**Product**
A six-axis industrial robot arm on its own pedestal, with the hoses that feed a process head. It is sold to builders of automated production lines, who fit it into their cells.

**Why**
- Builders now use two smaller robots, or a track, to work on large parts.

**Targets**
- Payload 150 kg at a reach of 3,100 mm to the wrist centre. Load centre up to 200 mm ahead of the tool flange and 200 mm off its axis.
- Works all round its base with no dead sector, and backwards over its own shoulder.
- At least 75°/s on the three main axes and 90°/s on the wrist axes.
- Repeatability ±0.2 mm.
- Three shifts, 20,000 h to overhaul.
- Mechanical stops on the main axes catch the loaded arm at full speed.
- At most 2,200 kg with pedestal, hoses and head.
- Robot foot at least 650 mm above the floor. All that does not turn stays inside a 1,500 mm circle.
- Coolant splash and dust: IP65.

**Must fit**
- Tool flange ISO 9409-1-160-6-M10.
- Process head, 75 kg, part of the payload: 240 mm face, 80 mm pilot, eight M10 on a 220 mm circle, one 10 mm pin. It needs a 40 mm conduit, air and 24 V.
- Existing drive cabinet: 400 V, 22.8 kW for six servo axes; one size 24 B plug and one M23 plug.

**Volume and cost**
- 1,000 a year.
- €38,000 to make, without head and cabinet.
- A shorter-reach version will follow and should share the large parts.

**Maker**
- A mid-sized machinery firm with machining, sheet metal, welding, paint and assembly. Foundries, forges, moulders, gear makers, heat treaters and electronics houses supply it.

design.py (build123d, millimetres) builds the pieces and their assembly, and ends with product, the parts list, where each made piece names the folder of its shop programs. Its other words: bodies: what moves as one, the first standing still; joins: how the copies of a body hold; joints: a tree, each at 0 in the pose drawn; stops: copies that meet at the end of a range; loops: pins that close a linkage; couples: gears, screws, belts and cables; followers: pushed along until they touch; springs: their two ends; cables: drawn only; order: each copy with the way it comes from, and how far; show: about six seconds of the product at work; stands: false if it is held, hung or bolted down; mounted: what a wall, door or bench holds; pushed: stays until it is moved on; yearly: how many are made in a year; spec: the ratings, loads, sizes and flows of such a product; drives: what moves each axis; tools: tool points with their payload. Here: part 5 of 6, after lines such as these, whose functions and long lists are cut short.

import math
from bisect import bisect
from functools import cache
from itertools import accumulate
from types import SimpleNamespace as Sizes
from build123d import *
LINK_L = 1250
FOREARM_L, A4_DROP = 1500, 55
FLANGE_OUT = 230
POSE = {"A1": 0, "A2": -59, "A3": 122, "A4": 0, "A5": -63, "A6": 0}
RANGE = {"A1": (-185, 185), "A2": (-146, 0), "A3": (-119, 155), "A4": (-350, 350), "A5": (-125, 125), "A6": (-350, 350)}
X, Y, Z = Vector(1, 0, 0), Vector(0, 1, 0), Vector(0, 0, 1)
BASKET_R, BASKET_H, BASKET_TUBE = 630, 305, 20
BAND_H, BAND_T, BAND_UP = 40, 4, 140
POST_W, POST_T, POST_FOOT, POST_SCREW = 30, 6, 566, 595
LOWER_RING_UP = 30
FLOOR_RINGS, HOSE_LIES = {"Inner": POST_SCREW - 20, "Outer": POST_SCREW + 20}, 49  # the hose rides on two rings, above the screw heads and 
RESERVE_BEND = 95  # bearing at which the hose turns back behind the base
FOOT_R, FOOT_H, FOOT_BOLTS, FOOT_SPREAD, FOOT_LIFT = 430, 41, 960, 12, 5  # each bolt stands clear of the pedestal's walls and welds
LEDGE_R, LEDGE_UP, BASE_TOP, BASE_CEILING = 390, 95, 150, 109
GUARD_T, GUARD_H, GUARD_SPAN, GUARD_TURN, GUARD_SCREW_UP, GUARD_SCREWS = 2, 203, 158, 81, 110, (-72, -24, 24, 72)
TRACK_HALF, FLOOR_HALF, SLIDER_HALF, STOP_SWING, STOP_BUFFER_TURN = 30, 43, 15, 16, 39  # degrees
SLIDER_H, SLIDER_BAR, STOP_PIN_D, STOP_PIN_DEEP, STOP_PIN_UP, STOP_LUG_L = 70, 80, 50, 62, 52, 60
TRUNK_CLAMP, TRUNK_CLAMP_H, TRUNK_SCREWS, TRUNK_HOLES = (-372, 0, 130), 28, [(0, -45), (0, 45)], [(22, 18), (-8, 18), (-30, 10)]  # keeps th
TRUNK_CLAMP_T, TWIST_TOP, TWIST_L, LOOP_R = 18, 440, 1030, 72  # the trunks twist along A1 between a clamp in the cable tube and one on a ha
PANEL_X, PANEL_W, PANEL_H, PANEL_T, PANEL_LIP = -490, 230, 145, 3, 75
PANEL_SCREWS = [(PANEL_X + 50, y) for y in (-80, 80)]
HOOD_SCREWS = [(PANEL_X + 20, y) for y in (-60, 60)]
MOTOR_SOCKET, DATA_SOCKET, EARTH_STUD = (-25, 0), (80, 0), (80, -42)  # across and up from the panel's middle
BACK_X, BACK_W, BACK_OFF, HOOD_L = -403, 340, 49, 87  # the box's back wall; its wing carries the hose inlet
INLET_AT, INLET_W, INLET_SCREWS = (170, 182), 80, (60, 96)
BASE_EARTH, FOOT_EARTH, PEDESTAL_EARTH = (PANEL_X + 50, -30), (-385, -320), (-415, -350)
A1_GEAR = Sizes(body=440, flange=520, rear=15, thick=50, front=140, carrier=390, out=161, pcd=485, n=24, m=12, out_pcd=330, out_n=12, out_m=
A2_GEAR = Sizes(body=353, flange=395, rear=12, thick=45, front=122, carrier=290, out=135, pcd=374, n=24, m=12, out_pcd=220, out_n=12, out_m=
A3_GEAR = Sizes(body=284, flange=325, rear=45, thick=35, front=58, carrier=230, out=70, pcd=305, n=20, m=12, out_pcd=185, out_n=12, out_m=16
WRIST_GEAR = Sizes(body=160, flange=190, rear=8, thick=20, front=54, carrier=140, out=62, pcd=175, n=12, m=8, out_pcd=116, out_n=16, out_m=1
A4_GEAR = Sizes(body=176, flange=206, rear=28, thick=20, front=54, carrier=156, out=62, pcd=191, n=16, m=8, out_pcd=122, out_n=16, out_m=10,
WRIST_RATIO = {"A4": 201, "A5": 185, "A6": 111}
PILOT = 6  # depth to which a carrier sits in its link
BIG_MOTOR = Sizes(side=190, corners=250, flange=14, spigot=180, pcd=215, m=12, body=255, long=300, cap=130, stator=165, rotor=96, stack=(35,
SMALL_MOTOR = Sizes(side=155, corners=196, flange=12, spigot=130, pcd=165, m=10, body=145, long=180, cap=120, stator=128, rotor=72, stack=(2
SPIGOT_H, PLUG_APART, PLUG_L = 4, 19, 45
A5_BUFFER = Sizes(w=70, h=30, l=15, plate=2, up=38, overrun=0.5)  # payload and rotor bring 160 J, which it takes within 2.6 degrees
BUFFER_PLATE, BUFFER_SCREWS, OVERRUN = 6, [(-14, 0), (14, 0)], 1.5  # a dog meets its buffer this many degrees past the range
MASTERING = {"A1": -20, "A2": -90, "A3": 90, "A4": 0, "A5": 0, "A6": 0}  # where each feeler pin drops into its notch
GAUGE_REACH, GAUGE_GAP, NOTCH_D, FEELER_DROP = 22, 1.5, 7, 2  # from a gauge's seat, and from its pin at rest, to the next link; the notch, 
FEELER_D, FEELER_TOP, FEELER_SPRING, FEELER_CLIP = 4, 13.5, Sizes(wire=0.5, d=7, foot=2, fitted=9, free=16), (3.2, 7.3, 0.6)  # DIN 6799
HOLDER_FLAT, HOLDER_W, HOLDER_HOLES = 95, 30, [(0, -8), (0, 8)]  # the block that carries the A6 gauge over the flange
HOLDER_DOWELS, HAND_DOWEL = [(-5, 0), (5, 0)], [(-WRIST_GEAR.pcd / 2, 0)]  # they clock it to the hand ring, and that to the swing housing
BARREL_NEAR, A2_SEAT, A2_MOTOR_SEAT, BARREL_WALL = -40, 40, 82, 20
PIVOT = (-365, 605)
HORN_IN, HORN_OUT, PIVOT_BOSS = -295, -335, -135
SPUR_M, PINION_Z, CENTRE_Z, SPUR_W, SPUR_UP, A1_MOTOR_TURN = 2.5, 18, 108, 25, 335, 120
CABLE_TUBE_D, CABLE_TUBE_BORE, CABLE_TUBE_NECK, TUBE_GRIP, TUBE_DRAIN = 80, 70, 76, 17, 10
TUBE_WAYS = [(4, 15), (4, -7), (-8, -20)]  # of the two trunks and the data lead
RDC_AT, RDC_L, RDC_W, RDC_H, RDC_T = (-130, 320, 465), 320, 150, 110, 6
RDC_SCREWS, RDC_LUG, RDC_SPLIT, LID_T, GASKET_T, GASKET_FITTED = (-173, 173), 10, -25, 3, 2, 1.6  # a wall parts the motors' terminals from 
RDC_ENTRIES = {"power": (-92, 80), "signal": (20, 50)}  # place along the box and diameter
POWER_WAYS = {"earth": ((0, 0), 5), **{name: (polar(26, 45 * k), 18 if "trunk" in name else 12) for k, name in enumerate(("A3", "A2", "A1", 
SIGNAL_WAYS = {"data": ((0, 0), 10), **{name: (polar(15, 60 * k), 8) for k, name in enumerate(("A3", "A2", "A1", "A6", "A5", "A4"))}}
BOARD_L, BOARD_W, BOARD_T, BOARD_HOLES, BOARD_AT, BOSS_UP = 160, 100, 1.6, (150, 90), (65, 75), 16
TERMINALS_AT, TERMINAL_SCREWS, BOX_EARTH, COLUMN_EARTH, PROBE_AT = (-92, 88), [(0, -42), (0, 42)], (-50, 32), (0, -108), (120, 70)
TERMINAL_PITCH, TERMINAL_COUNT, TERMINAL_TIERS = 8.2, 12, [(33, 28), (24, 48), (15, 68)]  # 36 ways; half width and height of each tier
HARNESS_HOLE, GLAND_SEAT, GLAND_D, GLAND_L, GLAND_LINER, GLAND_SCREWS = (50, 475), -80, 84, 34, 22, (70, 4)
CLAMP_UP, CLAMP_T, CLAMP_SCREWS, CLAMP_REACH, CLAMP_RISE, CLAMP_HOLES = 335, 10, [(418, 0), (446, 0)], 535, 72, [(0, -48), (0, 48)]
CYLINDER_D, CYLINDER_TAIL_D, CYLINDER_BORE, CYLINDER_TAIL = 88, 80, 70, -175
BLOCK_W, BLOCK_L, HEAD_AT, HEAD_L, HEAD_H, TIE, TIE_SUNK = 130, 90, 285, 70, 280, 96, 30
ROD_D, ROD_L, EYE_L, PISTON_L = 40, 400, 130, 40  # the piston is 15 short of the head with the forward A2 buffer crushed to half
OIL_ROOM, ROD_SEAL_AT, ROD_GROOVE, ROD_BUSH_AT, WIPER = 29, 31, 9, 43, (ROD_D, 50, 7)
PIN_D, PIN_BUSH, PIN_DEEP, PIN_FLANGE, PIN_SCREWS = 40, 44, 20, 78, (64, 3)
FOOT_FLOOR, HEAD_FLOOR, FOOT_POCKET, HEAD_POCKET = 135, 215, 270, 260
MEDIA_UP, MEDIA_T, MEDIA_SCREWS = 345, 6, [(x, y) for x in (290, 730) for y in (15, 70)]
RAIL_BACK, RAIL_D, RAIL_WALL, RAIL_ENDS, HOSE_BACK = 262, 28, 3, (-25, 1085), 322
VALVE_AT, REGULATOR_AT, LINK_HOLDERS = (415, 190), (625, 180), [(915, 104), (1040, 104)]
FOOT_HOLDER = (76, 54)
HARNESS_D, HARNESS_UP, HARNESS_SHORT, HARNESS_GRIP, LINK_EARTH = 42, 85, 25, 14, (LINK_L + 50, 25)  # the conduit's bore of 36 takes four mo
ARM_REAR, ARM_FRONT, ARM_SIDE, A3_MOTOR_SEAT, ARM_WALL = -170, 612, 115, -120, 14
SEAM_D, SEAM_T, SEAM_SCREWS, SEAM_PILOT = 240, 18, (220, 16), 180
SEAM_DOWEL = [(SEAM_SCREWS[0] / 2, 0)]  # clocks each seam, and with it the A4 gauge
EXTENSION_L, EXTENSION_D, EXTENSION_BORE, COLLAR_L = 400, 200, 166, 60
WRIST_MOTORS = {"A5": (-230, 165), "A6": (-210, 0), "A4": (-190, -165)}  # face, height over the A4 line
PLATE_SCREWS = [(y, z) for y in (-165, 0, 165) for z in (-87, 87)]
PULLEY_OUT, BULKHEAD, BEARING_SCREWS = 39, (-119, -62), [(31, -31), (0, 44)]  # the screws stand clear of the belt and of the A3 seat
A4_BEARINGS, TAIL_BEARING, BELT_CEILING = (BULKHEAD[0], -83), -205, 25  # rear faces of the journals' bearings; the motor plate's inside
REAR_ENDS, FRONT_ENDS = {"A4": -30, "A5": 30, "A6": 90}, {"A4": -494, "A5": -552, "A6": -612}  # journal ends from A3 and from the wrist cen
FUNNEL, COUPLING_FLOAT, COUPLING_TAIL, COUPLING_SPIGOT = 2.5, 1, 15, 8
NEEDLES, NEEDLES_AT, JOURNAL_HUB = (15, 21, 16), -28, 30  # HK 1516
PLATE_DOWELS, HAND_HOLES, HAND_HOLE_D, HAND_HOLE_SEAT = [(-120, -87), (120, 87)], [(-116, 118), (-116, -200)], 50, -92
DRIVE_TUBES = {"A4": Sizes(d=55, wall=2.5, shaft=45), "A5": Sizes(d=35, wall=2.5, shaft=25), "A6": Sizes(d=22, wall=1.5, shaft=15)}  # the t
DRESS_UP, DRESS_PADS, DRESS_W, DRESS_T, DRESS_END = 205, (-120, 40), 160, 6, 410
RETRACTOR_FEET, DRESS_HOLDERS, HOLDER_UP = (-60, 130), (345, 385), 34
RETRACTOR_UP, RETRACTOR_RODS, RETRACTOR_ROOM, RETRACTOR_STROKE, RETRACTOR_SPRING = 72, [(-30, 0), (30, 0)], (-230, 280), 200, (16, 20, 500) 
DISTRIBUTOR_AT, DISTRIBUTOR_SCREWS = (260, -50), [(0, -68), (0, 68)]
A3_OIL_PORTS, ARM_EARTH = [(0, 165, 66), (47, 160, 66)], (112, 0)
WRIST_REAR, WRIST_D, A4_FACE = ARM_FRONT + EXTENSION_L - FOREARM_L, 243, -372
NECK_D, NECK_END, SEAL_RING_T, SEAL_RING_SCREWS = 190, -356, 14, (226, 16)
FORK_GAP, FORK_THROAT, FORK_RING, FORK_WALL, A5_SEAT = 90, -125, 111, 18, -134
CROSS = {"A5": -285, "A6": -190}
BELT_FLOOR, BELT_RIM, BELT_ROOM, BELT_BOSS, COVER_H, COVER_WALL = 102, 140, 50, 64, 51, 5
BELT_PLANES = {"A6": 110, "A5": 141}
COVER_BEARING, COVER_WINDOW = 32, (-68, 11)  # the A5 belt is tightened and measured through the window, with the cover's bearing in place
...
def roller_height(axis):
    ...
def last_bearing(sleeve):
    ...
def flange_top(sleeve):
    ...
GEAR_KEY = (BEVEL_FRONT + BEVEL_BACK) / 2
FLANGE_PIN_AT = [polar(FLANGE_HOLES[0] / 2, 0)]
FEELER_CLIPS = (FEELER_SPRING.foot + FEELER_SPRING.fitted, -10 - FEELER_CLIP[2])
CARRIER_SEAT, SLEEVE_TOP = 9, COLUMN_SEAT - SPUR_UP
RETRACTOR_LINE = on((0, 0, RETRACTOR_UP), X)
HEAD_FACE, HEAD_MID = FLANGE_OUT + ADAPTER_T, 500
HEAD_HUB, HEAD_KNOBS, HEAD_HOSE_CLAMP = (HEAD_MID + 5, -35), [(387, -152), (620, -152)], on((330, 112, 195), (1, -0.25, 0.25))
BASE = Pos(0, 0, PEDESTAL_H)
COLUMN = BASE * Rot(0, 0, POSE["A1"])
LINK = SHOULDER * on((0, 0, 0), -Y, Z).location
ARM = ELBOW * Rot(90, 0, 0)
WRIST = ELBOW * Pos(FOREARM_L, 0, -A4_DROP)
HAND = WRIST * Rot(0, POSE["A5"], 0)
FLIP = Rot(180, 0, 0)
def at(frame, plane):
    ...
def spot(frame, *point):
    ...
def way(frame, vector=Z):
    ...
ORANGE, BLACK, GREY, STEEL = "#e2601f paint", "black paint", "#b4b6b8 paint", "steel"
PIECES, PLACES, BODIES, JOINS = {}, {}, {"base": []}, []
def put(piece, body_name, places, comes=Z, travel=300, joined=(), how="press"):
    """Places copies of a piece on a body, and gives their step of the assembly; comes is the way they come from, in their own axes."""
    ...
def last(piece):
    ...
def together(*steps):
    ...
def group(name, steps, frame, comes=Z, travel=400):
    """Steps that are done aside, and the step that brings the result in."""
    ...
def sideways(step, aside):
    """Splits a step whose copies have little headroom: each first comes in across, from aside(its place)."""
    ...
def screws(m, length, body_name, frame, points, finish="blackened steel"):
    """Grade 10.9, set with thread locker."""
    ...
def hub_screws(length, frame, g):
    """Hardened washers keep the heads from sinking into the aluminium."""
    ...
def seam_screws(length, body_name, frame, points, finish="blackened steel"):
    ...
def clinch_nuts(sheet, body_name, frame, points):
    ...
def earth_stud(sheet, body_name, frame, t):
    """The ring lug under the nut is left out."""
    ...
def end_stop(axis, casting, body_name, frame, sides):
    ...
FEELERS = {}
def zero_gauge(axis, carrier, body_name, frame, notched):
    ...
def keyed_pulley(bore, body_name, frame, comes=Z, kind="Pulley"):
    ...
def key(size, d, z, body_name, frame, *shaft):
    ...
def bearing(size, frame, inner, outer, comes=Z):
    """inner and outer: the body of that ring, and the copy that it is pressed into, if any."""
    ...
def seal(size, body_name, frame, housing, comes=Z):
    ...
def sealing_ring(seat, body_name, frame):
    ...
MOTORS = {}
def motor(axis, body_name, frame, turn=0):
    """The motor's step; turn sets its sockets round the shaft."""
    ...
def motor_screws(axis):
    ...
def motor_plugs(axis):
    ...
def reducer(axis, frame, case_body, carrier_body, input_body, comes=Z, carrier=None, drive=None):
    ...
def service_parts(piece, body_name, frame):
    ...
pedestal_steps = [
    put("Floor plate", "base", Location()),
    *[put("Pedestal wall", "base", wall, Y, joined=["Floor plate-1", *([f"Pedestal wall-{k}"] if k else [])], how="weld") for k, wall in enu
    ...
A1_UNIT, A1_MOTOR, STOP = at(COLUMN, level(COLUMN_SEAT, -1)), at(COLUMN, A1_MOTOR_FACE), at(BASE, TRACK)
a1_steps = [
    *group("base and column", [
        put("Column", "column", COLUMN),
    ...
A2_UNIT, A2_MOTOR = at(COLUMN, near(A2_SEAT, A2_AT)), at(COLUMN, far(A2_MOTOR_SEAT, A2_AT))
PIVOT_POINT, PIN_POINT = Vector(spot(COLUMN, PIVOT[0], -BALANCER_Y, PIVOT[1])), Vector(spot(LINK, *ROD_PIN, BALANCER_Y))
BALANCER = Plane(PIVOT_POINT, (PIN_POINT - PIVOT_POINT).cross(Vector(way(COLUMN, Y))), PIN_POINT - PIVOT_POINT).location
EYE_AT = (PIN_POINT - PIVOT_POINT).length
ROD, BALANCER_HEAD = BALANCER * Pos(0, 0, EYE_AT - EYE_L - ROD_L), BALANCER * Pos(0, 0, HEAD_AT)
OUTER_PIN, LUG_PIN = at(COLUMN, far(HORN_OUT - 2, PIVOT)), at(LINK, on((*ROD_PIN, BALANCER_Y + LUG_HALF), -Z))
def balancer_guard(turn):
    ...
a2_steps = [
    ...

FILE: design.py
    *[step for side, middle in A2_BLOCKS.items() for step in end_stop("A2", "Column-1", "column", at(COLUMN, near(BARREL_NEAR, A2_AT)) * Rot(0, 0, middle), [side])],
    put("Inner pivot pin", "column", at(COLUMN, near(PIVOT_BOSS, PIVOT)), joined=["Column-1"]),
    put("Link arm", "link arm", LINK),
    *hub_screws(65, LINK * Pos(0, 0, FOOT_FLOOR), A2_GEAR),

    {"group": "balancer", "steps": [  # it is pinned in empty; oil is then pumped in to 100 bar with the link arm upright
        put("Balancer block", "cylinder", BALANCER),
        *[put("Bush 40x44x20", "cylinder", at(BALANCER, side), joined=["Balancer block-1"]) for side in (near(PIN_DEEP - BLOCK_W / 2), far(BLOCK_W / 2 - PIN_DEEP))],
        put("Balancer barrel", "cylinder", BALANCER),
        sealing_ring(CYLINDER_D, "cylinder", BALANCER_HEAD * Pos(0, 0, 7.1)),
        put("Balancer cap", "cylinder", BALANCER, -Z, joined=["Balancer barrel-1"]),
        *group("rod and piston", [
            put("Piston rod", "rod", ROD),
            sealing_ring(24, "rod", ROD * Pos(0, 0, -PISTON_L / 2)),
            put("Piston", "rod", ROD, -Z),
            put("Nut M24", "rod", ROD * Pos(0, 0, -PISTON_L) * FLIP),  # with thread locker, as is the rod eye
            {"put": put("Piston seal", "rod", ROD * Pos(0, 0, -PISTON_L / 2 - 3))["put"], "in_place": "opened"}], BALANCER),
        *group("cylinder head", [
            put("Balancer head", "cylinder", BALANCER_HEAD),
            put("Bush 40x44x20", "cylinder", BALANCER_HEAD * Pos(0, 0, ROD_BUSH_AT), joined=["Balancer head-1"]),
            put("Rod wiper", "cylinder", BALANCER_HEAD * Pos(0, 0, HEAD_L) * FLIP, -Z, joined=["Balancer head-1"]),
            {"put": put("Rod seal", "cylinder", BALANCER_HEAD * Pos(0, 0, ROD_SEAL_AT + 1), joined=["Balancer head-1"])["put"], "in_place": "opened"},
            put("Accumulator", "cylinder", [BALANCER_HEAD * FLIP * Pos(*p) for p in BOTTLES]),
            put("Filling valve", "cylinder", at(BALANCER_HEAD, OIL_PORTS[0])),
            put("Pressure gauge", "cylinder", at(BALANCER_HEAD, OIL_PORTS[1]))], BALANCER),
        screws(12, 300, "cylinder", BALANCER_HEAD * Pos(0, 0, HEAD_L - TIE_SUNK), corners(TIE, TIE)),
        *balancer_guard(0), *balancer_guard(180),
        *[screws(6, 12, "cylinder", at(BALANCER_HEAD, side), GUARD_HOLES) for side in (near(-BLOCK_W / 2 - 2, (0, HEAD_L / 2)), far(BLOCK_W / 2 + 2, (0, HEAD_L / 2)))],
        put("Rod eye", "rod", BALANCER * Pos(0, 0, EYE_AT))]},
    {"put": ["@balancer"], "turn": {"at": list(PIVOT_POINT), "axis": [0, -1, 0], "angle": 18}, "path": [[0, -20, 0], [-150, 0, 500]]},
    put("Outer pivot pin", "column", OUTER_PIN, -Z),
    screws(6, 20, "column", OUTER_PIN * Pos(0, 0, -8) * FLIP, circle_of(*PIN_SCREWS)),
    put("Rod pin", "link arm", LUG_PIN, -Z),
    screws(6, 20, "link arm", LUG_PIN * Pos(0, 0, -8) * FLIP, circle_of(*PIN_SCREWS))]

# ---------------------------------------------------------------- A3, the arm and the wrist's drive shafts
A3_UNIT, SHAFTS, MOTOR_PLATE = ARM * Pos(0, 0, ARM_SIDE), at(ARM, along(0)), at(ARM, along(ARM_REAR, -1))
EXTENSION, BEARING_FACE = SHAFTS * Pos(0, 0, ARM_FRONT), at(ARM, along(BULKHEAD[0], -1))


def belt(name, body_name, frame):
    """It is hung slack over its flanged pulley; the plain pulley then slides into its loop."""
    return {"put": put(name, body_name, frame)["put"], "in_place": "threaded"}


def drive_shaft(axis, body_name):
    """Its couplings are TIG welded on between centres; the beads are dressed flush and the shaft is straightened."""
    rear, front = SHAFTS * Pos(0, 0, REAR_ENDS[axis]), SHAFTS * Pos(0, 0, FOREARM_L + FRONT_ENDS[axis]) * FLIP
    return group(f"{axis} drive shaft", [
        put(f"{axis} drive tube", body_name, rear * Pos(0, 0, COUPLING_TAIL)),
        *[put(f"{axis} coupling", body_name, end, -Z, joined=[f"{axis} drive tube-1"], how="weld") for end in (rear, front)]], SHAFTS, travel=1200)


def belt_motor(axis):
    face, up = WRIST_MOTORS[axis]
    stub, rotor = at(ARM, along(face, 1, up)), f"{axis} rotor"
    return [*group(f"{axis} motor with pulley", [
        put("Pulley stub", rotor, stub),
        key(6, SHAFT_D, PULLEY_OUT + PULLEY_W / 2, rotor, stub),
        *keyed_pulley(25, rotor, stub * Pos(0, 0, PULLEY_OUT), kind="Plain pulley"),
        motor(axis, "arm", stub * FLIP, 90),
        screws(SMALL_MOTOR.draw, 120, rotor, stub * Pos(0, 0, PULLEY_OUT + PULLEY_W), [(0, 0)])], stub, -Z),
        motor_screws(axis)]


a3_steps = [
    *group("arm", [
        put("Arm housing", "arm", ARM),
        *group("rear journals", [
            put("A4 journal", "A4 shaft", SHAFTS),
            bearing("6009", SHAFTS * Pos(0, 0, A4_BEARINGS[0]), ("A4 shaft", "A4 journal-1"), ("arm", "Arm housing-1")),
            put("A4 spacer", "A4 shaft", SHAFTS),
            bearing("6009", SHAFTS * Pos(0, 0, A4_BEARINGS[1]), ("A4 shaft", "A4 journal-1"), ("arm", "Arm housing-1")),
            key(6, DRIVE_TUBES["A4"].shaft, REAR_PULLEYS["A4"] + PULLEY_W / 2, "A4 shaft", SHAFTS, "A4 journal-1"),
            *keyed_pulley(45, "A4 shaft", SHAFTS * Pos(0, 0, REAR_PULLEYS["A4"]), -Z),
            bearing("6805", SHAFTS * Pos(0, 0, REAR_ENDS["A4"] - BEARINGS["6805"][2]), ("A5 shaft", "A5 journal-1"), ("A4 shaft", "A4 journal-1")),
            *group("A5 journal with bearings", [
                put("A5 journal", "A5 shaft", SHAFTS),
                put("Needle bearing", "A5 shaft", SHAFTS * Pos(0, 0, NEEDLES_AT), -Z, joined=["A5 journal-1"]),
                key(6, JOURNAL_HUB, REAR_PULLEYS["A5"] + PULLEY_W / 2, "A5 shaft", SHAFTS, "A5 journal-1"),
                *keyed_pulley(JOURNAL_HUB, "A5 shaft", SHAFTS * Pos(0, 0, REAR_PULLEYS["A5"]), -Z),
                put("Pulley shim", "A5 shaft", SHAFTS * Pos(0, 0, REAR_PULLEYS["A5"] - 1), -Z),
                bearing("6006", SHAFTS * Pos(0, 0, TAIL_BEARING), ("A5 shaft", "A5 journal-1"), ("arm",), -Z)], SHAFTS, -Z),
            put("A6 journal", "A6 rotor", SHAFTS, -Z)], SHAFTS, -Z),
        put("Bearing washer", "arm", [BEARING_FACE * Pos(*p) for p in BEARING_SCREWS]),
        screws(6, 12, "arm", BEARING_FACE * Pos(0, 0, 1.6), BEARING_SCREWS),
        *[belt("Motor belt", "arm", SHAFTS * Pos(min(WRIST_MOTORS[axis][1], 0), 0, z)) for axis, z in REAR_PULLEYS.items()],
        put("Dowel 6x16", "arm", [MOTOR_PLATE * Pos(*p, -9) for p in PLATE_DOWELS], joined=["Arm housing-1"]),
        put("Motor plate", "arm", MOTOR_PLATE),
        screws(8, 25, "arm", MOTOR_PLATE * Pos(0, 0, PLATE_RIM), PLATE_SCREWS),
        *belt_motor("A4"),
        *belt_motor("A5"),
        motor("A6", "arm", at(ARM, along(WRIST_MOTORS["A6"][0], -1)), 90),
        motor_screws("A6"),
        put("Hole plug", "arm", [at(ARM, hole) for hole in HAND_HOLE_SEATS], joined=["Arm housing-1"]),
        seal((A3_GEAR.shaft, 52, 7), "arm", ARM * Pos(0, 0, 60) * FLIP, "Arm housing-1", -Z),
        *group("A3 gear unit", [
            reducer("A3", A3_UNIT, "arm", "link arm", "A3 rotor", carrier=LINK * Pos(LINK_L, 0, ARM_SIDE)),
            sealing_ring(A3_GEAR.body, "arm", A3_UNIT * Pos(0, 0, -7)),
            key(8, BIG_MOTOR.socket, A3_MOTOR_SEAT - ARM_SIDE - BIG_MOTOR.deep / 2, "A3 rotor", A3_UNIT)], A3_UNIT),
        screws(12, 60, "arm", A3_UNIT * Pos(0, 0, A3_GEAR.thick), case_holes(A3_GEAR)),
        motor("A3", "arm", at(ARM, level(A3_MOTOR_SEAT, -1))),
        motor_screws("A3"),
        *end_stop("A3", "Arm housing-1", "arm", A3_UNIT * Rot(0, 0, A3_BLOCK), [1, -1]),
        *service_parts("Arm housing", "arm", ARM)], ARM, -Z),
    *hub_screws(55, LINK * Pos(LINK_L, 0, HEAD_FLOOR), A3_GEAR),
    *zero_gauge("A3", "Link arm", "link arm", LINK, "A3 stop block"),
    *[motor_plugs(axis) for axis in ("A3", "A4", "A5", "A6")],
    put("Dowel 8x20", "arm", EXTENSION * Pos(*SEAM_DOWEL[0], -11), joined=["Arm housing-1"]),
    put("Extension", "arm", EXTENSION),
    put("Dowel 8x20", "arm", EXTENSION * Pos(*SEAM_DOWEL[0], EXTENSION_L - 11), joined=["Extension-1"]),
    *seam_screws(40, "arm", EXTENSION * Pos(0, 0, SEAM_T), circle_of(*SEAM_SCREWS)),
    *drive_shaft("A6", "A6 rotor"), *drive_shaft("A5", "A5 shaft"), *drive_shaft("A4", "A4 shaft")]

# ---------------------------------------------------------------- wrist
ROOT, TOOL = at(WRIST, on((0, 0, 0), X, Z)), at(HAND, on((0, 0, 0), X))
A4_UNIT, A5_UNIT, A6_UNIT = ROOT * Pos(0, 0, A4_SEAT), at(WRIST, far(A5_SEAT)), TOOL * Pos(0, 0, A6_SEAT)
INPUTS = {axis: at(WRIST, on((x, 0, 0), -X, Z)) for axis, x in CROSS.items()}
CROSSES = {axis: at(WRIST, on((x, 0, 0), Y, -X)) for axis, x in CROSS.items()}
GAUGE_HOLDER = at(TOOL * Pos(0, 0, HAND_RING_AT), HOLDER_SEAT)
IDLER, A5_LINE, BELT_COVER = at(HAND, far(0)), at(WRIST, far(0)), at(WRIST, far(BELT_RIM))


def gear_set(shaft, gear, turning, fixed, frame, sleeve, seat=None):
    """A mitre gear on its shaft, in a cartridge with bearings, shim, circlip and seal."""
    housing = (fixed, f"{sleeve}-{len(PLACES.get(sleeve, [])) + 1}")
    steps = [put(shaft, turning, frame), bearing("6305", frame * Pos(0, 0, BEVEL_BACK), (turning, last(shaft)), housing, -Z)]
    if shaft == "Idler shaft":
        steps.append(seal(BORE_SEAL, turning, frame * Pos(0, 0, BEVEL_FRONT), last(shaft), -Z))
    if sleeve != "Input cartridge":
        steps.append(bearing("6305", frame * Pos(0, 0, last_bearing(sleeve)), (turning, last(shaft)), housing))
    return steps + [put("Gear shim", turning, frame * Pos(0, 0, BEVEL_BACK - SHIM_T), -Z),
                    key(6, SHAFT_D, GEAR_KEY, turning, frame),
                    put(sleeve, fixed, seat or frame),
                    sealing_ring(CARTRIDGE_D, fixed, frame * Pos(0, 0, flange_top(sleeve) - CARTRIDGE_RING)),
                    put("Circlip", fixed, frame * Pos(0, 0, BEVEL_BACK - CIRCLIP.t - 0.05), -Z),
                    seal(CARTRIDGE_SEAL, fixed, frame * Pos(0, 0, CARTRIDGE_ENDS[sleeve] - CARTRIDGE_SEAL[2]), last(sleeve)),
                    put(gear, turning, frame, -Z, joined=[last(shaft)])]


def screwed_gear_set(shaft, gear, turning, fixed, frame, belt_of=None, seat=None):
    steps = gear_set(shaft, gear, turning, fixed, frame, "Long cartridge" if belt_of == "A5" else "Gear cartridge", seat)
    if belt_of:
        steps.append(key(6, SHAFT_D, BELT_PLANES[belt_of] + PULLEY_W / 2, turning, frame))
    aside, way_in = group(f"{turning} set", steps, frame, travel=BEVEL_LEAD)
    return [aside, {**way_in, "lead": BEVEL_LEAD, "at": spot(frame)} if belt_of else way_in,
            screws(5, 16, fixed, (seat or frame) * Pos(0, 0, BELT_FLOOR + CARTRIDGE_T), circle_of(*CARTRIDGE_SCREWS, 0))]


def tension_roller(axis):
    frame, hub = A5_LINE * Pos(ROLLERS[axis], ROLLER_OFF, BELT_FLOOR), f"{axis} tension hub"
    return [put(hub, "fork", frame), bearing("NATR25", frame * Pos(0, 0, roller_height(axis)), ("fork", last(hub)), (f"{axis} roller",))]


def tension_screw(axis, length):
    return screws(6, length, "fork", A5_LINE * Pos(ROLLERS[axis], ROLLER_OFF, BELT_FLOOR + roller_height(axis) + HUB_L), [(0, ROLLER_THROW)])


wrist_steps = [
    *group("wrist", [  # covers and reducer flanges are bedded in liquid gasket
        put("Fork", "fork", WRIST),
        put("Dowel 4x10", "fork", at(WRIST, SLEEVE_PIN.offset(-6)), joined=["Fork-1"]),
        put("Seal sleeve", "fork", ROOT, -Z, joined=["Fork-1"]),
        *[step for throat in A5_BUFFERS for step in (put("Wrist buffer", "fork", at(WRIST, throat)), screws(5, 12, "fork", at(WRIST, throat.offset(A5_BUFFER.plate)), BUFFER_SCREWS))],
        put("Nose shim", "fork", ROOT * Pos(0, 0, NOSE_SEAT + 1 + BEARINGS["6902"][2]), -Z),
        *group("wrist inputs", [
            *gear_set("A5 input sleeve", "Left mitre gear", "A5 shaft", "fork", INPUTS["A5"], "Input cartridge"),
            put("Thrust cup", "A5 shaft", INPUTS["A5"], -Z, joined=["Left mitre gear-1"]),
            put("Bush 15x17x15", "A5 shaft", ROOT * Pos(0, 0, FRONT_ENDS["A5"] + BORE_SEAL[2]), -Z, joined=["A5 input sleeve-1"]),
            seal(BORE_SEAL, "A5 shaft", ROOT * Pos(0, 0, FRONT_ENDS["A5"] + BORE_SEAL[2]) * FLIP, "A5 input sleeve-1"),
            *group("inner input", [
                put("A6 input shaft", "A6 rotor", INPUTS["A6"]),
                key(5, INNER_D, GEAR_KEY, "A6 rotor", INPUTS["A6"]),
                put("Inner mitre gear", "A6 rotor", INPUTS["A6"], -Z, joined=["A6 input shaft-1"]),
                put("Inner gear shim", "A6 rotor", INPUTS["A6"] * Pos(0, 0, BEVEL_BACK - SHIM_T)),
                put("Thrust sleeve", "A6 rotor", INPUTS["A6"]),
                bearing("7202", INPUTS["A5"] * Pos(0, 0, THRUST_AT), ("A6 rotor", "A6 input shaft-1"), ("A5 shaft",)),
                bearing("6902", ROOT * Pos(0, 0, NOSE_SEAT + 1), ("A6 rotor", "A6 input shaft-1"), ("fork",))], ROOT)], ROOT, -Z),
        *group("wrist root", [
            reducer("A4", A4_UNIT, "arm", "fork", "A4 shaft"),
            put("Wrist housing", "arm", ROOT, -Z),
            screws(8, 35, "arm", A4_UNIT * Pos(0, 0, A4_GEAR.thick), case_holes(A4_GEAR)),
            put("Seal ring", "arm", ROOT * Pos(0, 0, A4_FACE)),
            screws(6, 25, "arm", ROOT * Pos(0, 0, A4_FACE + SEAL_RING_T), circle_of(*SEAL_RING_SCREWS)),
            seal((NECK_D, NECK_D + 20, 12), "arm", ROOT * Pos(0, 0, A4_FACE + 2), "Seal ring-1"),
            *zero_gauge("A4", "Wrist housing", "arm", ROOT, "Seal sleeve")], ROOT, -Z),
        screws(10, 70, "fork", A4_UNIT * Pos(0, 0, CARRIER_SEAT) * FLIP, carrier_holes(A4_GEAR)),
        bearing("6805", ROOT * Pos(0, 0, FRONT_ENDS["A4"]), ("A5 shaft", "A5 input sleeve-1"), ("A4 shaft", "A4 reducer input-1"), -Z),
        *screwed_gear_set("Long gear shaft", "Mitre gear", "A5 cross gear", "fork", CROSSES["A5"], "A5"),
        *screwed_gear_set("Short gear shaft", "Mitre gear", "A6 cross gear", "fork", CROSSES["A6"], "A6"),
        *group("hand", [
            put("Swing housing", "hand", HAND),
            seal(CROSS_SEAL, "hand", at(HAND, near(SWING_NEAR + PILOT + CROSS_SEAL[2])), "Swing housing-1"),
            seal(IDLER_SEAL, "hand", IDLER * Pos(0, 0, SWING_FAR - BEARINGS["61815"][2] - IDLER_SEAL[2]), "Swing housing-1"),
            bearing("61815", IDLER * Pos(0, 0, SWING_FAR - BEARINGS["61815"][2]), ("fork",), ("hand", "Swing housing-1")),
            *screwed_gear_set("A6 gear shaft", "Left mitre gear", "A6 input", "hand", TOOL),
            put("Dowel 6x40", "hand", A6_UNIT * Pos(*HAND_DOWEL[0], -10), joined=["Swing housing-1"]),
            reducer("A6", A6_UNIT, "hand", "flange", "A6 input"),
            put("Hand ring", "hand", A6_UNIT * Pos(0, 0, WRIST_GEAR.thick)),
            screws(8, 45, "hand", A6_UNIT * Pos(0, 0, WRIST_GEAR.thick + 12), case_holes(WRIST_GEAR)),
            put("Tool flange", "flange", TOOL),
            screws(8, 25, "flange", TOOL * Pos(0, 0, FLANGE_OUT - 9), circle_of(*FLANGE_SCREWS)),
            put("Dowel 4x10", "hand", [GAUGE_HOLDER * Pos(*p, -6) for p in HOLDER_DOWELS], joined=["Hand ring-1"]),
            put("Gauge holder", "hand", GAUGE_HOLDER),
            screws(6, 30, "hand", GAUGE_HOLDER * Pos(0, 0, HOLDER_W - 10), HOLDER_HOLES),
            *zero_gauge("A6", "Gauge holder", "hand", GAUGE_HOLDER, "Tool flange"),
            *service_parts("Swing housing", "hand", HAND)], TOOL),
        *screwed_gear_set("Idler shaft", "Mitre gear", "A6 idler", "fork", IDLER, "A6", A5_LINE),
        put("A5 cross shaft", "A5 input", A5_LINE, -Z, 400),
        reducer("A5", A5_UNIT, "fork", "hand", "A5 input", -Z, carrier=at(HAND, far(A5_SEAT))),
        screws(10, 70, "hand", at(HAND, near(A5_SEAT + CARRIER_SEAT)), carrier_holes(WRIST_GEAR)),
        put("A5 cover", "fork", A5_UNIT * FLIP),
        screws(8, 50, "fork", A5_UNIT * FLIP * Pos(0, 0, 10), case_holes(WRIST_GEAR), ORANGE),
        *keyed_pulley(25, "A6 idler", IDLER * Pos(0, 0, BELT_PLANES["A6"])),
        belt("A6 belt", "fork", A5_LINE * Pos(CROSS["A6"], 0, BELT_PLANES["A6"])),
        *keyed_pulley(25, "A6 cross gear", CROSSES["A6"] * Pos(0, 0, BELT_PLANES["A6"]), kind="Plain pulley"),
        *tension_roller("A6"),
        tension_screw("A6", 45),
        key(5, INNER_D, BELT_PLANES["A5"] + PULLEY_W / 2, "A5 input", A5_LINE),
        *keyed_pulley(15, "A5 input", A5_LINE * Pos(0, 0, BELT_PLANES["A5"])),
        belt("A5 belt", "fork", A5_LINE * Pos(CROSS["A5"], 0, BELT_PLANES["A5"])),
        *keyed_pulley(25, "A5 cross gear", CROSSES["A5"] * Pos(0, 0, BELT_PLANES["A5"]), kind="Plain pulley"),
        *tension_roller("A5"),
        bearing("6302", BELT_COVER * Pos(0, 0, COVER_BEARING), ("A5 input", "A5 cross shaft-1"), ("fork",)),
        put("Dowel 6x16", "fork", [BELT_COVER * Pos(*p, -9) for p in COVER_DOWELS], joined=["Fork-1"]),
        put("Belt cover", "fork", BELT_COVER),
        screws(6, 20, "fork", BELT_COVER * Pos(0, 0, COVER_RIM), COVER_SCREWS),
        tension_screw("A5", 75),
        put("Hole plug", "fork", BELT_COVER * Pos(*COVER_WINDOW, COVER_H), joined=["Belt cover-1"]),
        screws(10, 20, "fork", at(WRIST, FORK_PAD), [(0, 0)]),
        *zero_gauge("A5", "Fork", "fork", WRIST, "Swing housing"),
        *service_parts("Fork", "fork", WRIST)], ROOT),
    *seam_screws(80, "arm", EXTENSION * Pos(0, 0, EXTENSION_L - COLLAR_L) * FLIP, circle_of(*SEAM_SCREWS), ORANGE)]

# ---------------------------------------------------------------- boxes and guards
PANEL, HOOD = at(BASE, PANEL_FACE), BASE * Pos(PANEL_X + HOOD_L / 2, 0, LEDGE_UP + PANEL_H) * Rot(0, 0, 90)
RDC, INLET = COLUMN * Pos(*RDC_AT), at(BASE, INLET_FACE)
BOARD, DISTRIBUTOR = RDC * Pos(*BOARD_AT, BOSS_UP), at(ARM, on((*DISTRIBUTOR_AT, A3_MOTOR_SEAT), -Z))
panel_steps = [
    *group("connector panel", [
        put("Connector panel", "base", BASE),
        clinch_nuts("Connector panel-1", "base", PANEL * Pos(0, 0, -PANEL_T), SOCKET_SCREWS),
        clinch_nuts("Connector panel-1", "base", BASE * Pos(0, 0, LEDGE_UP + PANEL_H - PANEL_T), HOOD_SCREWS),
        *earth_stud("Connector panel-1", "base", PANEL * Pos(*EARTH_STUD) * FLIP, PANEL_T),
        *group("back wall", [
            put("Connector back", "base", BASE * Pos(0, BACK_OFF)),
            clinch_nuts("Connector back-1", "base", INLET * Pos(0, 0, -PANEL_T), corners(*INLET_SCREWS)),
            put("Trunk seal", "base", at(BASE, BACK_FACE) * Pos(0, TRUNK_UP), travel=20, joined=["Connector back-1"])], BASE, X)], BASE, -X),
    *[step for seat in BASE_EARTHS for step in sideways(screws(6, 12, "base", at(BASE, seat), [(0, 0)]), lambda p: -Y)],
    *sideways(screws(8, 20, "base", BASE * Pos(0, 0, LEDGE_UP + 2 * PANEL_T), PANEL_SCREWS), lambda p: Y * p.Y),
    put("Hose inlet", "base", INLET),
    screws(4, 10, "base", INLET * Pos(0, 0, 5), corners(*INLET_SCREWS)),
    put("Motor connector", "base", PANEL * Pos(*MOTOR_SOCKET)),
    put("Data connector", "base", PANEL * Pos(*DATA_SOCKET)),
    screws(4, 10, "base", PANEL * Pos(0, 0, 5), SOCKET_SCREWS),
    *group("connector hood", [
        put("Connector hood", "base", HOOD),
        *[put("Hood pad", "base", HOOD * Rot(0, 0, turn), -Z, joined=["Connector hood-1"], how="glue") for turn in (0, 180)]], HOOD, Y),
    screws(4, 10, "base", BASE * Pos(0, 0, LEDGE_UP + PANEL_H + 2), HOOD_SCREWS),
    *[put("Base guard", "base", BASE * Rot(0, 0, s * GUARD_TURN), X) for s in (1, -1)],
    *[screws(6, 12, "base", at(BASE, radial(LEDGE_R + GUARD_T, a, GUARD_SCREW_UP)), [(0, 0)]) for a in GUARD_ANGLES],
    put("Notch post", "base", at(BASE, NOTCH_POST_SEAT), travel=50, joined=["Base-1"])]
electric_steps = [
    *group("resolver box", [
        put("Resolver box", "column", RDC),
        *[put(f"{kind.capitalize()} entry seal", "column", at(RDC, near(0, (x, RDC_H / 2))), travel=20, joined=["Resolver box-1"]) for kind, (x, _) in RDC_ENTRIES.items()],
        put("Probe socket", "column", at(RDC, PROBE_SEAT), travel=20)], RDC, Y),
    screws(8, 25, "column", at(COLUMN, RDC_FACE.offset(RDC_LUG)), [(x, 0) for x in RDC_SCREWS]),
    put("Resolver board", "column", BOARD),
    screws(3, 8, "column", BOARD * Pos(0, 0, BOARD_T), corners(*BOARD_HOLES)),
    screws(4, 10, "column", RDC * Pos(0, 0, BOSS_UP), [BOX_EARTH]),
    put("Motor terminals", "column", RDC * Pos(*TERMINALS_AT, BOSS_UP)),
    screws(4, 16, "column", RDC * Pos(*TERMINALS_AT, BOSS_UP + 6), TERMINAL_SCREWS),
    put("Lid gasket", "column", RDC * Pos(0, 0, RDC_H)),
    put("Resolver lid", "column", RDC * Pos(0, 0, RDC_H + GASKET_FITTED)),
    screws(4, 16, "column", RDC * Pos(0, 0, RDC_H + GASKET_FITTED + LID_T), LID_SCREWS),
    *[step for seat in HARNESS_SEATS for step in (put("Harness holder", "link arm", at(LINK, seat)), screws(6, 16, "link arm", at(LINK, seat.offset(6)), HOLDER_SCREWS))],
    screws(6, 12, "link arm", LINK * Pos(0, 0, HEAD_FLOOR), [LINK_EARTH]),
    screws(6, 12, "arm", at(ARM, level(A3_MOTOR_SEAT, -1)), [ARM_EARTH]),
    put("Harness distributor", "arm", DISTRIBUTOR * Rot(0, 0, 90)),
    screws(6, 16, "arm", DISTRIBUTOR * Pos(0, 0, 6), DISTRIBUTOR_SCREWS)]

# ---------------------------------------------------------------- hose package and process head
MEDIA, DRESS, BRACKET = LINK * Pos(0, 0, MEDIA_UP + MEDIA_T), at(ARM, on((0, DRESS_UP + DRESS_T, 0), Y)), COLUMN * Pos(0, 0, CLAMP_UP)
RAIL = at(LINK, on((0, RAIL_BACK, MEDIA_UP - RAIL_D / 2), X))
UPRIGHTS = [f"Basket {kind}-{k + 1}" for kind in ("leg", "post") for k in range(4)]
basket_steps = [
    {"group": "hose basket", "steps": [  # MAG welded in a jig
        put("Basket band", "base", BASE * Pos(0, 0, BAND_UP)),
        *[put("Basket leg", "base", BASE * Rot(0, 0, 45 + 90 * k), X, joined=["Basket band-1"], how="weld") for k in range(4)],
        *[put("Basket post", "base", BASE * Rot(0, 0, 90 * k), X, joined=["Basket band-1"], how="weld") for k in range(4)],
        *[put(f"{side} floor ring", "base", BASE * Pos(0, 0, POST_T + BASKET_TUBE / 2), joined=UPRIGHTS, how="weld") for side in ("Outer", "Inner")],
        put("Basket ring", "base", BASE * Pos(0, 0, BASKET_H - BASKET_TUBE / 2), joined=UPRIGHTS, how="weld"),
        put("Basket ring", "base", BASE * Pos(0, 0, LOWER_RING_UP), -Z, joined=UPRIGHTS, how="weld")]},
    {"put": ["@hose basket"], "path": [[0, 0, 530], [48, -8, 170], [0, 0, 400]]},  # its floor passes the column's shoulder off centre
    screws(10, 25, "base", BASE * Pos(0, 0, POST_T), BASKET_SCREWS)]


def screwed_on(piece, body_name, frame, holes, comes=Z):
    return [put(piece, body_name, frame, comes), screws(6, 12, body_name, frame * Pos(0, 0, 6), holes)]

dress_steps = [
    put("Hose bracket", "column", BRACKET * Pos(0, 0, -CLAMP_T), X),
    *sideways({**screws(10, 25, "column", BRACKET * Pos(0, 0, -CLAMP_T) * FLIP, CLAMP_SCREWS), "travel": 90}, lambda p: X + Y),
    *screwed_on("Column hose clamp", "column", BRACKET * Pos(CLAMP_REACH, 0) * Rot(0, 0, -90), CLAMP_HOLES, Y),
    *group("media plate", [
        put("Media plate", "link arm", MEDIA * Pos(0, 0, -MEDIA_T)),
        put("Hose rail", "link arm", RAIL, -Y, joined=["Media plate-1"], how="weld"),
        put("Rail clamp", "link arm", RAIL * Pos(0, 0, RAIL_ENDS[0] + 25), -Z, joined=["Hose rail-1"], how="clamp"),
        put("Hose reducer", "link arm", at(LINK, on((RAIL_ENDS[0] + 1, HOSE_BACK, MEDIA_UP - RAIL_D / 2), X)), -Z, joined=["Rail clamp-1"], how="clamp"),
        put("Rail clamp", "link arm", RAIL * Pos(0, 0, RAIL_ENDS[1] - 25), joined=["Hose rail-1"], how="clamp"),
        put("Hose collar", "link arm", at(LINK, on((RAIL_ENDS[1] - 1, HOSE_BACK, MEDIA_UP - RAIL_D / 2), X)), joined=["Rail clamp-2"], how="clamp")], MEDIA),
    screws(10, 20, "link arm", MEDIA, MEDIA_SCREWS),
    *screwed_on("Valve block", "link arm", MEDIA * Pos(*VALVE_AT), VALVE_SCREWS),
    *screwed_on("Air regulator", "link arm", MEDIA * Pos(*REGULATOR_AT), VALVE_SCREWS),
    *[step for p in LINK_HOLDERS for step in screwed_on("Light hose holder", "link arm", MEDIA * Pos(*p), HOLDER_SCREWS)],
    *screwed_on("Hose holder", "link arm", MEDIA * Pos(*FOOT_HOLDER), HOLDER_SCREWS),
    *group("dress plate", [
        put("Dress plate", "arm", DRESS * Pos(0, 0, -DRESS_T)),
        *screwed_on("Hose holder", "arm", DRESS * Pos(DRESS_HOLDERS[0], 0, -DRESS_T) * FLIP, HOLDER_SCREWS)], DRESS),
    screws(10, 20, "arm", DRESS, [(x, 0) for x in DRESS_PADS]),
    together(put("Retraction unit", "arm", DRESS), put("Retraction slider", "hose slider", DRESS),
             put("Retraction spring", "arm", [at(DRESS, RETRACTOR_LINE) * Pos(*p, RETRACTOR_ROOM[0] + 10) for p in RETRACTOR_RODS])),
    screws(6, 12, "arm", DRESS * Pos(0, 0, 6), RETRACTOR_SCREWS),
    put("Dowel 10x24", "flange", TOOL * Pos(*FLANGE_PIN_AT[0], FLANGE_OUT - 11), joined=["Tool flange-1"]),
    put("Tool adapter", "flange", TOOL * Pos(0, 0, FLANGE_OUT)),
    screws(10, 30, "flange", TOOL * Pos(0, 0, HEAD_FACE - 12), circle_of(*FLANGE_HOLES)),
    put("Dowel 10x24", "flange", TOOL * Pos(*HEAD_PIN, HEAD_FACE - 14), joined=["Tool adapter-1"]),
    together(*[put(f"Head {part}", "flange", HAND, X) for part in ("frame", "gear case", "wheel", "guard")],
             put("Head knob", "flange", [at(HAND, near(-170, p)) for p in HEAD_KNOBS]), put("Head shaft", "flange", at(HAND, near(-170, HEAD_HUB)))),
    *seam_screws(45, "flange", TOOL * Pos(0, 0, FLANGE_OUT) * FLIP, HEAD_SCREWS)]


# ================================================================ motion
def hinge(name, fixed, frame, moves=None):
    limits = {"range": [end - POSE[name] for end in RANGE[name]]} if name in RANGE else {}
    return {"name": name, "type": "hinge", "on": fixed, "moves": moves or name, "at": spot(frame), "axis": way(frame), **limits}


def geared(follows, drive, ratio, between, **more):
    return {"follows": follows, "drive": drive, "ratio": ratio, "between": between, **more}


def reduced(follows, axis, ratio):
    return geared(follows, axis, ratio, [f"{axis} reducer input-1", f"{axis} reducer carrier-1"], unit=True)


def belted(follows, drive, between, name):
    return {"follows": follows, "drive": drive, "between": between, "belt": name}


JOINTS = [  # the A5 and A6 shafts run in both arm and fork; their turns are counted from the fork
    hinge("A1", "base", A1_UNIT * FLIP, "column"), hinge("A2", "column", A2_UNIT * FLIP, "link arm"), hinge("A3", "link arm", A3_UNIT * FLIP, "arm"),
    hinge("A4", "arm", A4_UNIT, "fork"), hinge("A5", "fork", A5_LINE, "hand"), hinge("A6", "hand", A6_UNIT, "flange"),
    hinge("A1 centre gear", "column", A1_UNIT), hinge("A1 rotor", "column", A1_MOTOR * FLIP), hinge("A2 rotor", "column", MOTORS["A2"].frame), hinge("A3 rotor", "arm", A3_UNIT),
    hinge("A4 shaft", "arm", A4_UNIT), hinge("A4 rotor", "arm", MOTORS["A4"].frame * FLIP),
    hinge("A5 input", "fork", A5_UNIT), hinge("A5 cross gear", "fork", CROSSES["A5"]), hinge("A5 shaft", "fork", INPUTS["A5"]), hinge("A5 rotor", "arm", MOTORS["A5"].frame),
    hinge("A6 input", "hand", TOOL), hinge("A6 idler", "hand", IDLER), hinge("A6 cross gear", "fork", CROSSES["A6"]), hinge("A6 rotor", "fork", INPUTS["A6"]),
    *[hinge(f"{axis} roller", "fork", A5_LINE * Pos(x, ROLLER_OFF, BELT_PLANES[axis] + PULLEY_W / 2)) for axis, x in ROLLERS.items()],  # their belts turn them
    {**hinge("trailing stop", "base", STOP * Pos(0, 0, SLIDER_H / 2)), "range": [-STOP_SWING, STOP_SWING]},
    hinge("balancer swing", "column", at(BALANCER, far(0)), "cylinder"),
    {"name": "balancer stroke", "type": "slide", "on": "cylinder", "moves": "rod", "at": spot(BALANCER_HEAD), "axis": way(BALANCER)},
    {"name": "hose stroke", "type": "slide", "on": "arm", "moves": "hose slider", "at": spot(DRESS, RETRACTOR_ROOM[1], 0, RETRACTOR_UP), "axis": way(DRESS, X), "range": [0, RETRACTOR_STROKE]},
    *[{"name": f.name, "type": "slide", "on": f.on, "moves": f.name, "at": spot(f.seat), "axis": way(f.seat, -Z), "range": [0, GAUGE_GAP + FEELER_DROP], "after": {axis: MASTERING[axis] - POSE[axis]}} for axis, f in FEELERS.items()]]

END_STOPS = [{"joint": f.name, "at": value, "between": pair} for f in FEELERS.values() for value, pair in ((0, f.rest), (GAUGE_GAP + FEELER_DROP, f.feels))]
SPRINGS = [*[{"copy": f.spring, "from": [f.on, spot(f.seat, 0, 0, FEELER_SPRING.foot)], "to": [f.name, spot(f.seat, 0, 0, FEELER_CLIPS[0])]} for f in FEELERS.values()],
           *[{"copy": f"Retraction spring-{k + 1}", "from": ["hose slider", spot(place)], "to": ["arm", spot(place, 0, 0, RETRACTOR_SPRING[2])]} for k, place in enumerate(PLACES["Retraction spring"])]]

COUPLES = [
    reduced("A1 centre gear", "A1", A1_GEAR.ratio), geared("A1 rotor", "A1 centre gear", -CENTRE_Z / PINION_Z, ["A1 pinion-1", "Centre gear-1"]),
    reduced("A2 rotor", "A2", A2_GEAR.ratio), reduced("A3 rotor", "A3", A3_GEAR.ratio),
    reduced("A4 shaft", "A4", WRIST_RATIO["A4"]), belted("A4 rotor", "A4 shaft", ["Plain pulley 25-1", "Pulley 45-1"], "Motor belt-1"),
    reduced("A5 input", "A5", WRIST_RATIO["A5"]), belted("A5 cross gear", "A5 input", ["Plain pulley 25-4", "Pulley 15-1"], "A5 belt-1"),
    geared("A5 shaft", "A5 cross gear", -1, ["Left mitre gear-1", "Mitre gear-1"]), belted("A5 rotor", "A5 shaft", ["Plain pulley 25-2", "Pulley 30-1"], "Motor belt-2"),
    reduced("A6 input", "A6", WRIST_RATIO["A6"]), geared("A6 idler", "A6 input", -1, ["Mitre gear-3", "Left mitre gear-2"]),
    belted("A6 cross gear", "A6 idler", ["Plain pulley 25-3", "Pulley 25-1"], "A6 belt-1"), geared("A6 rotor", "A6 cross gear", -1, ["Inner mitre gear-1", "Mitre gear-2"])]

RATINGS = {"A1": (4800, 12250, 86), "A2": (5400, 16000, 84), "A3": (4900, 12250, 84), "A4": (1225, 3060, 100), "A5": (1225, 3060, 110), "A6": (1000, 2500, 184)}  # N m, N m, degrees a second
DRIVES = [{"joint": axis, "by": MOTORS[axis].by, "rated": rated, "peak": peak, "speed": speed, "brake": True, **({"with": "A4"} if axis > "A4" else {})} for axis, (rated, peak, speed) in RATINGS.items()]

# ================================================================ cables and hoses
FRAMES = {"base": BASE, "column": COLUMN, "link arm": LINK, "arm": ARM, "hose slider": ARM, "hand": HAND, "flange": HAND}
BLUE_HOSE, BROWN_HOSE, POWER_LEAD, SIGNAL_LEAD, EARTH_LEAD = "#232c3e plastic", "#4a3a33 plastic", "black rubber", "#2e4a34 plastic", "#b8c428 plastic"
GREY_HOSE, COPPER_HOSE = "#4c4c4e plastic", "#b4623a plastic"


def via(body_name, *points):
    """Points in a body's own axes; a fourth item is the way in which a plug, clamp or hole leads the cable there."""
    return [(body_name, Vector(spot(FRAMES[body_name], *p[:3])), way(FRAMES[body_name], p[3]) if p[3:] else None) for p in points]


def two_arcs(start, end):
    """The points between start and end, where a stiff conduit runs on two arcs that meet in a tangent."""
    (name, a, leave), (other, b, arrive) = start, end
    chord, lean = b - a, (b - a).dot(leave + arrive)
    if name != other or lean > 1.995 * chord.length:
        return []
    joint = (a + b + (leave - arrive) * (chord.length ** 2 / (lean + math.hypot(lean, (leave - arrive).length * chord.length)))) / 2
    first, second = Edge.make_tangent_arc(a, leave, joint), Edge.make_tangent_arc(b, -arrive, joint)
    return [(name, first @ 0.5, first % 0.5), (name, joint, first % 1), (name, second @ 0.5, -(second % 0.5))]


def cable(d, finish, *runs):
    points = [p for run in runs for p in run]
    chords = [b[1] - a[1] for a, b in zip(points, points[1:])]
    ways = [chords[0], *(a * (b.length / a.length) + b * (a.length / b.length) for a, b in zip(chords, chords[1:])), chords[-1]]
    points = [(name, point, Vector(led or free).normalized()) for (name, point, led), free in zip(points, ways)]
    if d >= HARNESS_D:
        points = points[:1] + [p for a, b in zip(points, points[1:]) for p in (*two_arcs(a, b), b)]
    return {"d": d, "finish": finish, "through": [[name, [round(v, 2) for v in point], [round(v, 4) for v in heading]] for name, point, heading in points]}


def plug_end(axis, k):
    plug = MOTORS[axis].plugs[k]
    return [(MOTORS[axis].body, Vector(spot(plug, 0, 0, PLUG_L)), way(plug))]


BOARD_PLUGS = {name: (-52 + 34 * (k % 4), 38 - 76 * (k // 4)) for k, name in enumerate(("A3", "A4", "A5", "A6", "data", "A1", "A2", "probe"))}


def in_box(*points):
    return via("column", *[(*(Vector(RDC_AT) + Vector(p[:3])), *p[3:]) for p in points])


def entry(kind, name):
    """The way through a lead's hole in its seal."""
    (across, up), _ = {"power": POWER_WAYS, "signal": SIGNAL_WAYS}[kind][name]
    return [(RDC_ENTRIES[kind][0] + across, y, RDC_H / 2 + up, Y) for y in (-80 if kind == "power" else -25, RDC_T + 4)]


def to_terminals(name):
    outside, (x, y, z, _) = entry("power", name)
    half, top = min(TERMINAL_TIERS, key=lambda tier: abs(BOSS_UP + tier[1] - 10 - z))
    return in_box(outside, (x, y, z, Y), (x, TERMINALS_AT[1] - half, BOSS_UP + top - 10, Y))


def board_plug(name):
    return BOARD_AT[0] + BOARD_PLUGS[name][0], BOARD_AT[1] + BOARD_PLUGS[name][1], BOSS_UP + BOARD_T, -Z


def to_board(name):
    return in_box(*entry("signal", name), board_plug(name))


def round_the_motor(up):
    return via("column", (-190, 195, up + 12, Y), (-160, 256, up, X + Y * 0.4))


def from_gland(r, bearing, wide, up):
    """A lead leaves the harness at r and bearing, and passes behind the A1 motor, so much wider and so high."""
    (across, rise), (x, z) = polar(r, bearing), HARNESS_HOLE
    return via("column", *[(x + across, GLAND_SEAT + y, z + rise, Y) for y in (-6, GLAND_LINER)], (x + across + wide, 160, up, Y), (-25, 240 + wide, up, -X))


def up_the_middle(y, hole):
    """From the connector panel down into the pedestal, round a fixed loop to the hanger's clamp, and up A1 to the clamp in the cable tube. It twists between these two, where it is laid with 5 mm of slack."""
    across, foot = TRUNK_HOLES[hole][0], TWIST_TOP - TWIST_L
    loop = [(x - LOOP_R, across, z + foot - TRUNK_CLAMP_T, (-z, 0, x)) for x, z in (polar(LOOP_R, a) for a in range(180, 361, 45))]
    return (via("base", (PANEL_X, y, LEDGE_UP + PANEL_H / 2, X), *[(x, across, TRUNK_UP, X) for x in (BACK_X - 4, TRUNK_CLAMP[0])],
                (-290, across, 118), (-185, across, 40), (-2 * LOOP_R, across, -70, -Z), *loop, (0, across, foot, Z))
            + via("column", *[(*TUBE_WAYS[hole], z, Z) for z in (TWIST_TOP, TWIST_TOP + TUBE_GRIP + 3)]))


def held(seat):
    return [(*seat.from_local_coords((s * HARNESS_GRIP, 0, HARNESS_UP)), -seat.x_dir) for s in (1, -1)]


def arm_leads(k, d, finish):
    s, (x, y), z = 1 - 2 * k, DISTRIBUTOR_AT, A3_MOTOR_SEAT
    ways = {"A3": [(215, -10 + 16 * s, -330), (x - 20, y + 14 * s, z - 72, Z)],
            "A4": [(-280, -215 - 12 * s, -175), (-60, -190 - 8 * s, -165), (90, -135 - 8 * s, -150), (x - 75, y - 36 - 8 * s, z - 22, X)],
            "A5": [(-320, 115 - 12 * s, -178), (-60, 135 - 8 * s, -175), (85, 112 - 8 * s, -165), (x - 75, y + 42 - 8 * s, z - 35, X - Y * 0.5)],
            "A6": [(-300, -80 - 12 * s, -180), (-90, -140 - 8 * s, -190), (80, -125 - 8 * s, -175), (x - 75, y - 30 - 8 * s, z - 46, X)]}
    return [cable(d, finish, plug_end(axis, k), via("arm", *points)) for axis, points in ways.items()]


HOSE_UP, HOLDER_LINE, CLAMP_LINE = MEDIA_UP - RAIL_D / 2, MEDIA_UP + MEDIA_T + HOLDER_UP, CLAMP_UP + CLAMP_RISE
# Rails, all fused in the control cabinet, whose two-channel stop circuit cuts the drives and lets the brakes fall in:
#   motors: six servo drives on a 600 V bus, 400 V three-phase; A1 to A3 19 A (56 A for 2 s, 4 mm2), A4 to A6 9 A (24 A for 2 s, 1.5 mm2), through the motor connector
#   brakes: 24 V, 6 A in all, switched by the cabinet's brake output, in the motors' cables
#   logic: 24 V, 0.5 A, through the data connector to the resolver board, which feeds and reads the six resolvers and winding sensors and answers over RS-422
#   earth: a core to each motor, and a screw of its own on a bare pad of pedestal, base, column, resolver box, link arm and arm
#   valves, pressure switch and process head: 24 V, 2 A, air and their own supply, through the hose inlet and inside the hose package
# The two motor trunks and the data lead are torsion-rated robot cable with a PUR sheath, for 360 degrees a metre each way
CABLES = [
    *[cable(18, POWER_LEAD, up_the_middle(-MOTOR_SOCKET[0] + 22 * s, s < 0), via("column", (-19, 2 + 11 * s, 517, Z - X), (-76, 11 * s, 540, -X), (-222 + 14 * s, 70, 530 + 8 * s)), to_terminals(name)) for s, name in ((1, "trunk 1"), (-1, "trunk 2"))],
    cable(10, SIGNAL_LEAD, up_the_middle(-DATA_SOCKET[0], 2), via("column", (-60, -32, 555), (-185, 50, 570)), round_the_motor(556), to_board("data")),
    cable(5, EARTH_LEAD, via("base", (PANEL_X, -MOTOR_SOCKET[0] - 50, LEDGE_UP + PANEL_H / 2 - 6, X), (PANEL_X + 40, -50, 143), (PANEL_X + 12, -EARTH_STUD[0], LEDGE_UP + PANEL_H / 2 + EARTH_STUD[1], -X))),
    cable(5, EARTH_LEAD, via("base", (PANEL_X + 12, -EARTH_STUD[0], LEDGE_UP + PANEL_H / 2 + EARTH_STUD[1], Y), (*BASE_EARTH, LEDGE_UP + 6, -Z))),
    cable(5, EARTH_LEAD, via("base", (*FOOT_EARTH, FOOT_H + 6, Z), (FOOT_EARTH[0] - 15, FOOT_EARTH[1] - 15, FOOT_H + 24, -X - Y), (PEDESTAL_EARTH[0] - 2, PEDESTAL_EARTH[1] - 2, 28, -Z), (*PEDESTAL_EARTH, 6, -Z))),
    cable(5, EARTH_LEAD, via("column", (*A1_MOTOR_FACE.from_local_coords((*COLUMN_EARTH, 6)), Z), (-215, 185, 500)), to_terminals("earth")),
    cable(5, EARTH_LEAD, in_box((BOX_EARTH[0], TERMINALS_AT[1] - TERMINAL_TIERS[0][0], BOSS_UP + 22, -Y), (*BOX_EARTH, BOSS_UP + 4, -Z))),
    cable(5, EARTH_LEAD, via("link arm", (LINK_L + 14, -30, HEAD_FLOOR + HARNESS_UP - 12), (*LINK_EARTH, HEAD_FLOOR + 6))),
    cable(5, EARTH_LEAD, via("arm", (DISTRIBUTOR_AT[0] - 75, -25, A3_MOTOR_SEAT - 15, -X), (ARM_EARTH[0] + 5, ARM_EARTH[1], A3_MOTOR_SEAT - 4, -X))),
    cable(12, POWER_LEAD, plug_end("A1", 0), via("column", (-128, -33, 640), (-205, 40, 570)), to_terminals("A1")),
    cable(8, SIGNAL_LEAD, plug_end("A1", 1), via("column", (-85, -25, 630), (-185, 25, 605)), round_the_motor(590), to_board("A1")),
    cable(12, POWER_LEAD, plug_end("A2", 0), via("column", (177, 316, 729), (182, 225, 660), (120, 205, 590), (-25, 240, 540, -X), (-140, 240, 538, -X)), to_terminals("A2")[1:]),
    cable(8, SIGNAL_LEAD, plug_end("A2", 1), via("column", (190, 305, 712), (192, 235, 645), (130, 220, 580), (25, 255, 545), (-55, 256, 534, -X)), to_board("A2")),
    cable(5, SIGNAL_LEAD, in_box((PROBE_AT[0], RDC_W - 10, PROBE_AT[1], -Y), (PROBE_AT[0] + 8, 75, PROBE_AT[1], -Y), board_plug("probe"))),
    cable(HARNESS_D, POWER_LEAD,  # Harness of A3 to A6, through the link arm. It crosses the arm in the sector that the link arm never reaches, and keeps its slack in a bow on the far side.
          # With bends of three diameters the elbow needs 1650 of its 1750 mm at A3 = -119, and the shoulder under 800 of its 840 mm at A2 = -146
          via("arm", (DISTRIBUTOR_AT[0] + 45, DISTRIBUTOR_AT[1] - 25, A3_MOTOR_SEAT - 62, -Z), (245, -189, -410, (-18, 2, -42)), (223, -110, -536), (263, 24, -539), (322, 102, -404), (331, 89, -278),
              (343, 107, -117), (348, 116, 30), (307, 90, 181), (227, 117, 274), (81, 90, 305)),
          via("link arm", *held(HARNESS_SEATS[1]), (1094, 72, 263), (902, 36, 256), (650, 0, 243), (200, -40, 215, -X), *held(HARNESS_SEATS[0])),
          via("column", (298, -232, 723), (208, -431, 519, (-30, -10, -47)), (68, -361, 421), (34, -274, 425), *[(*GLAND_FACE.offset(out).origin, Y) for out in (GLAND_L, 6)])),
    *[cable(12, POWER_LEAD, from_gland(9, a, 0, up), via("column", (x, 240, up, -X)), to_terminals(axis)[1:])
      for axis, a, x, up in (("A3", 135, -130, 520), ("A4", 45, -140, 502), ("A5", 225, -160, 486), ("A6", 315, -180, 472))],
    *[cable(8, SIGNAL_LEAD, from_gland(14, a, 14, up), via("column", (x, 254, max(up, 482), -X)), to_board(axis))
      for axis, a, x, up in (("A3", 90, -55, 522), ("A4", 0, -62, 505), ("A5", 180, -78, 496), ("A6", 270, -84, 461))],
    *arm_leads(0, 12, POWER_LEAD), *arm_leads(1, 8, SIGNAL_LEAD),
    cable(56, BLUE_HOSE,  # hose package: the bend at the column's clamp rolls back as A1 turns to -185 degrees, and the bend behind the base rolls on as it turns to 185
          via("base", (BACK_X - INLET_W / 2, INLET_AT[0] + INLET_W / 2 + 10, INLET_AT[1], Y), (*polar(545, 128), 235), (*polar(505, RESERVE_BEND), 274), (*polar(555, RESERVE_BEND - 12), 165, Y * 0.4 - Z),
              *[(*polar(POST_SCREW, a), HOSE_LIES, Y.rotate(Axis.Z, a)) for a in range(RESERVE_BEND, 360, 22)], (560, 186, 228, Z - X * 0.15)),
          via("column", (CLAMP_REACH, 20, CLAMP_LINE, -Y), (CLAMP_REACH, -30, CLAMP_LINE, -Y), (478, -325, 400), (362, -480, 428), (256, -515, 515), (128, -456, 668)),
          via("link arm", (RAIL_ENDS[0] - 45, HOSE_BACK, HOSE_UP, X), (RAIL_ENDS[0] - 7, HOSE_BACK, HOSE_UP, X))),
    cable(44, BLUE_HOSE,  # air and signals leave the package at the column's clamp, for the valve block
          via("column", (CLAMP_REACH, -28, CLAMP_LINE - 6, -Y), (495, -208, 367), (423, -366, 363), (284, -478, 407), (214, -481, 574), (271, -410, 734)),
          via("link arm", (FOOT_HOLDER[0] - 28, FOOT_HOLDER[1], HOLDER_LINE, X), (FOOT_HOLDER[0] + 28, FOOT_HOLDER[1], HOLDER_LINE, X))),
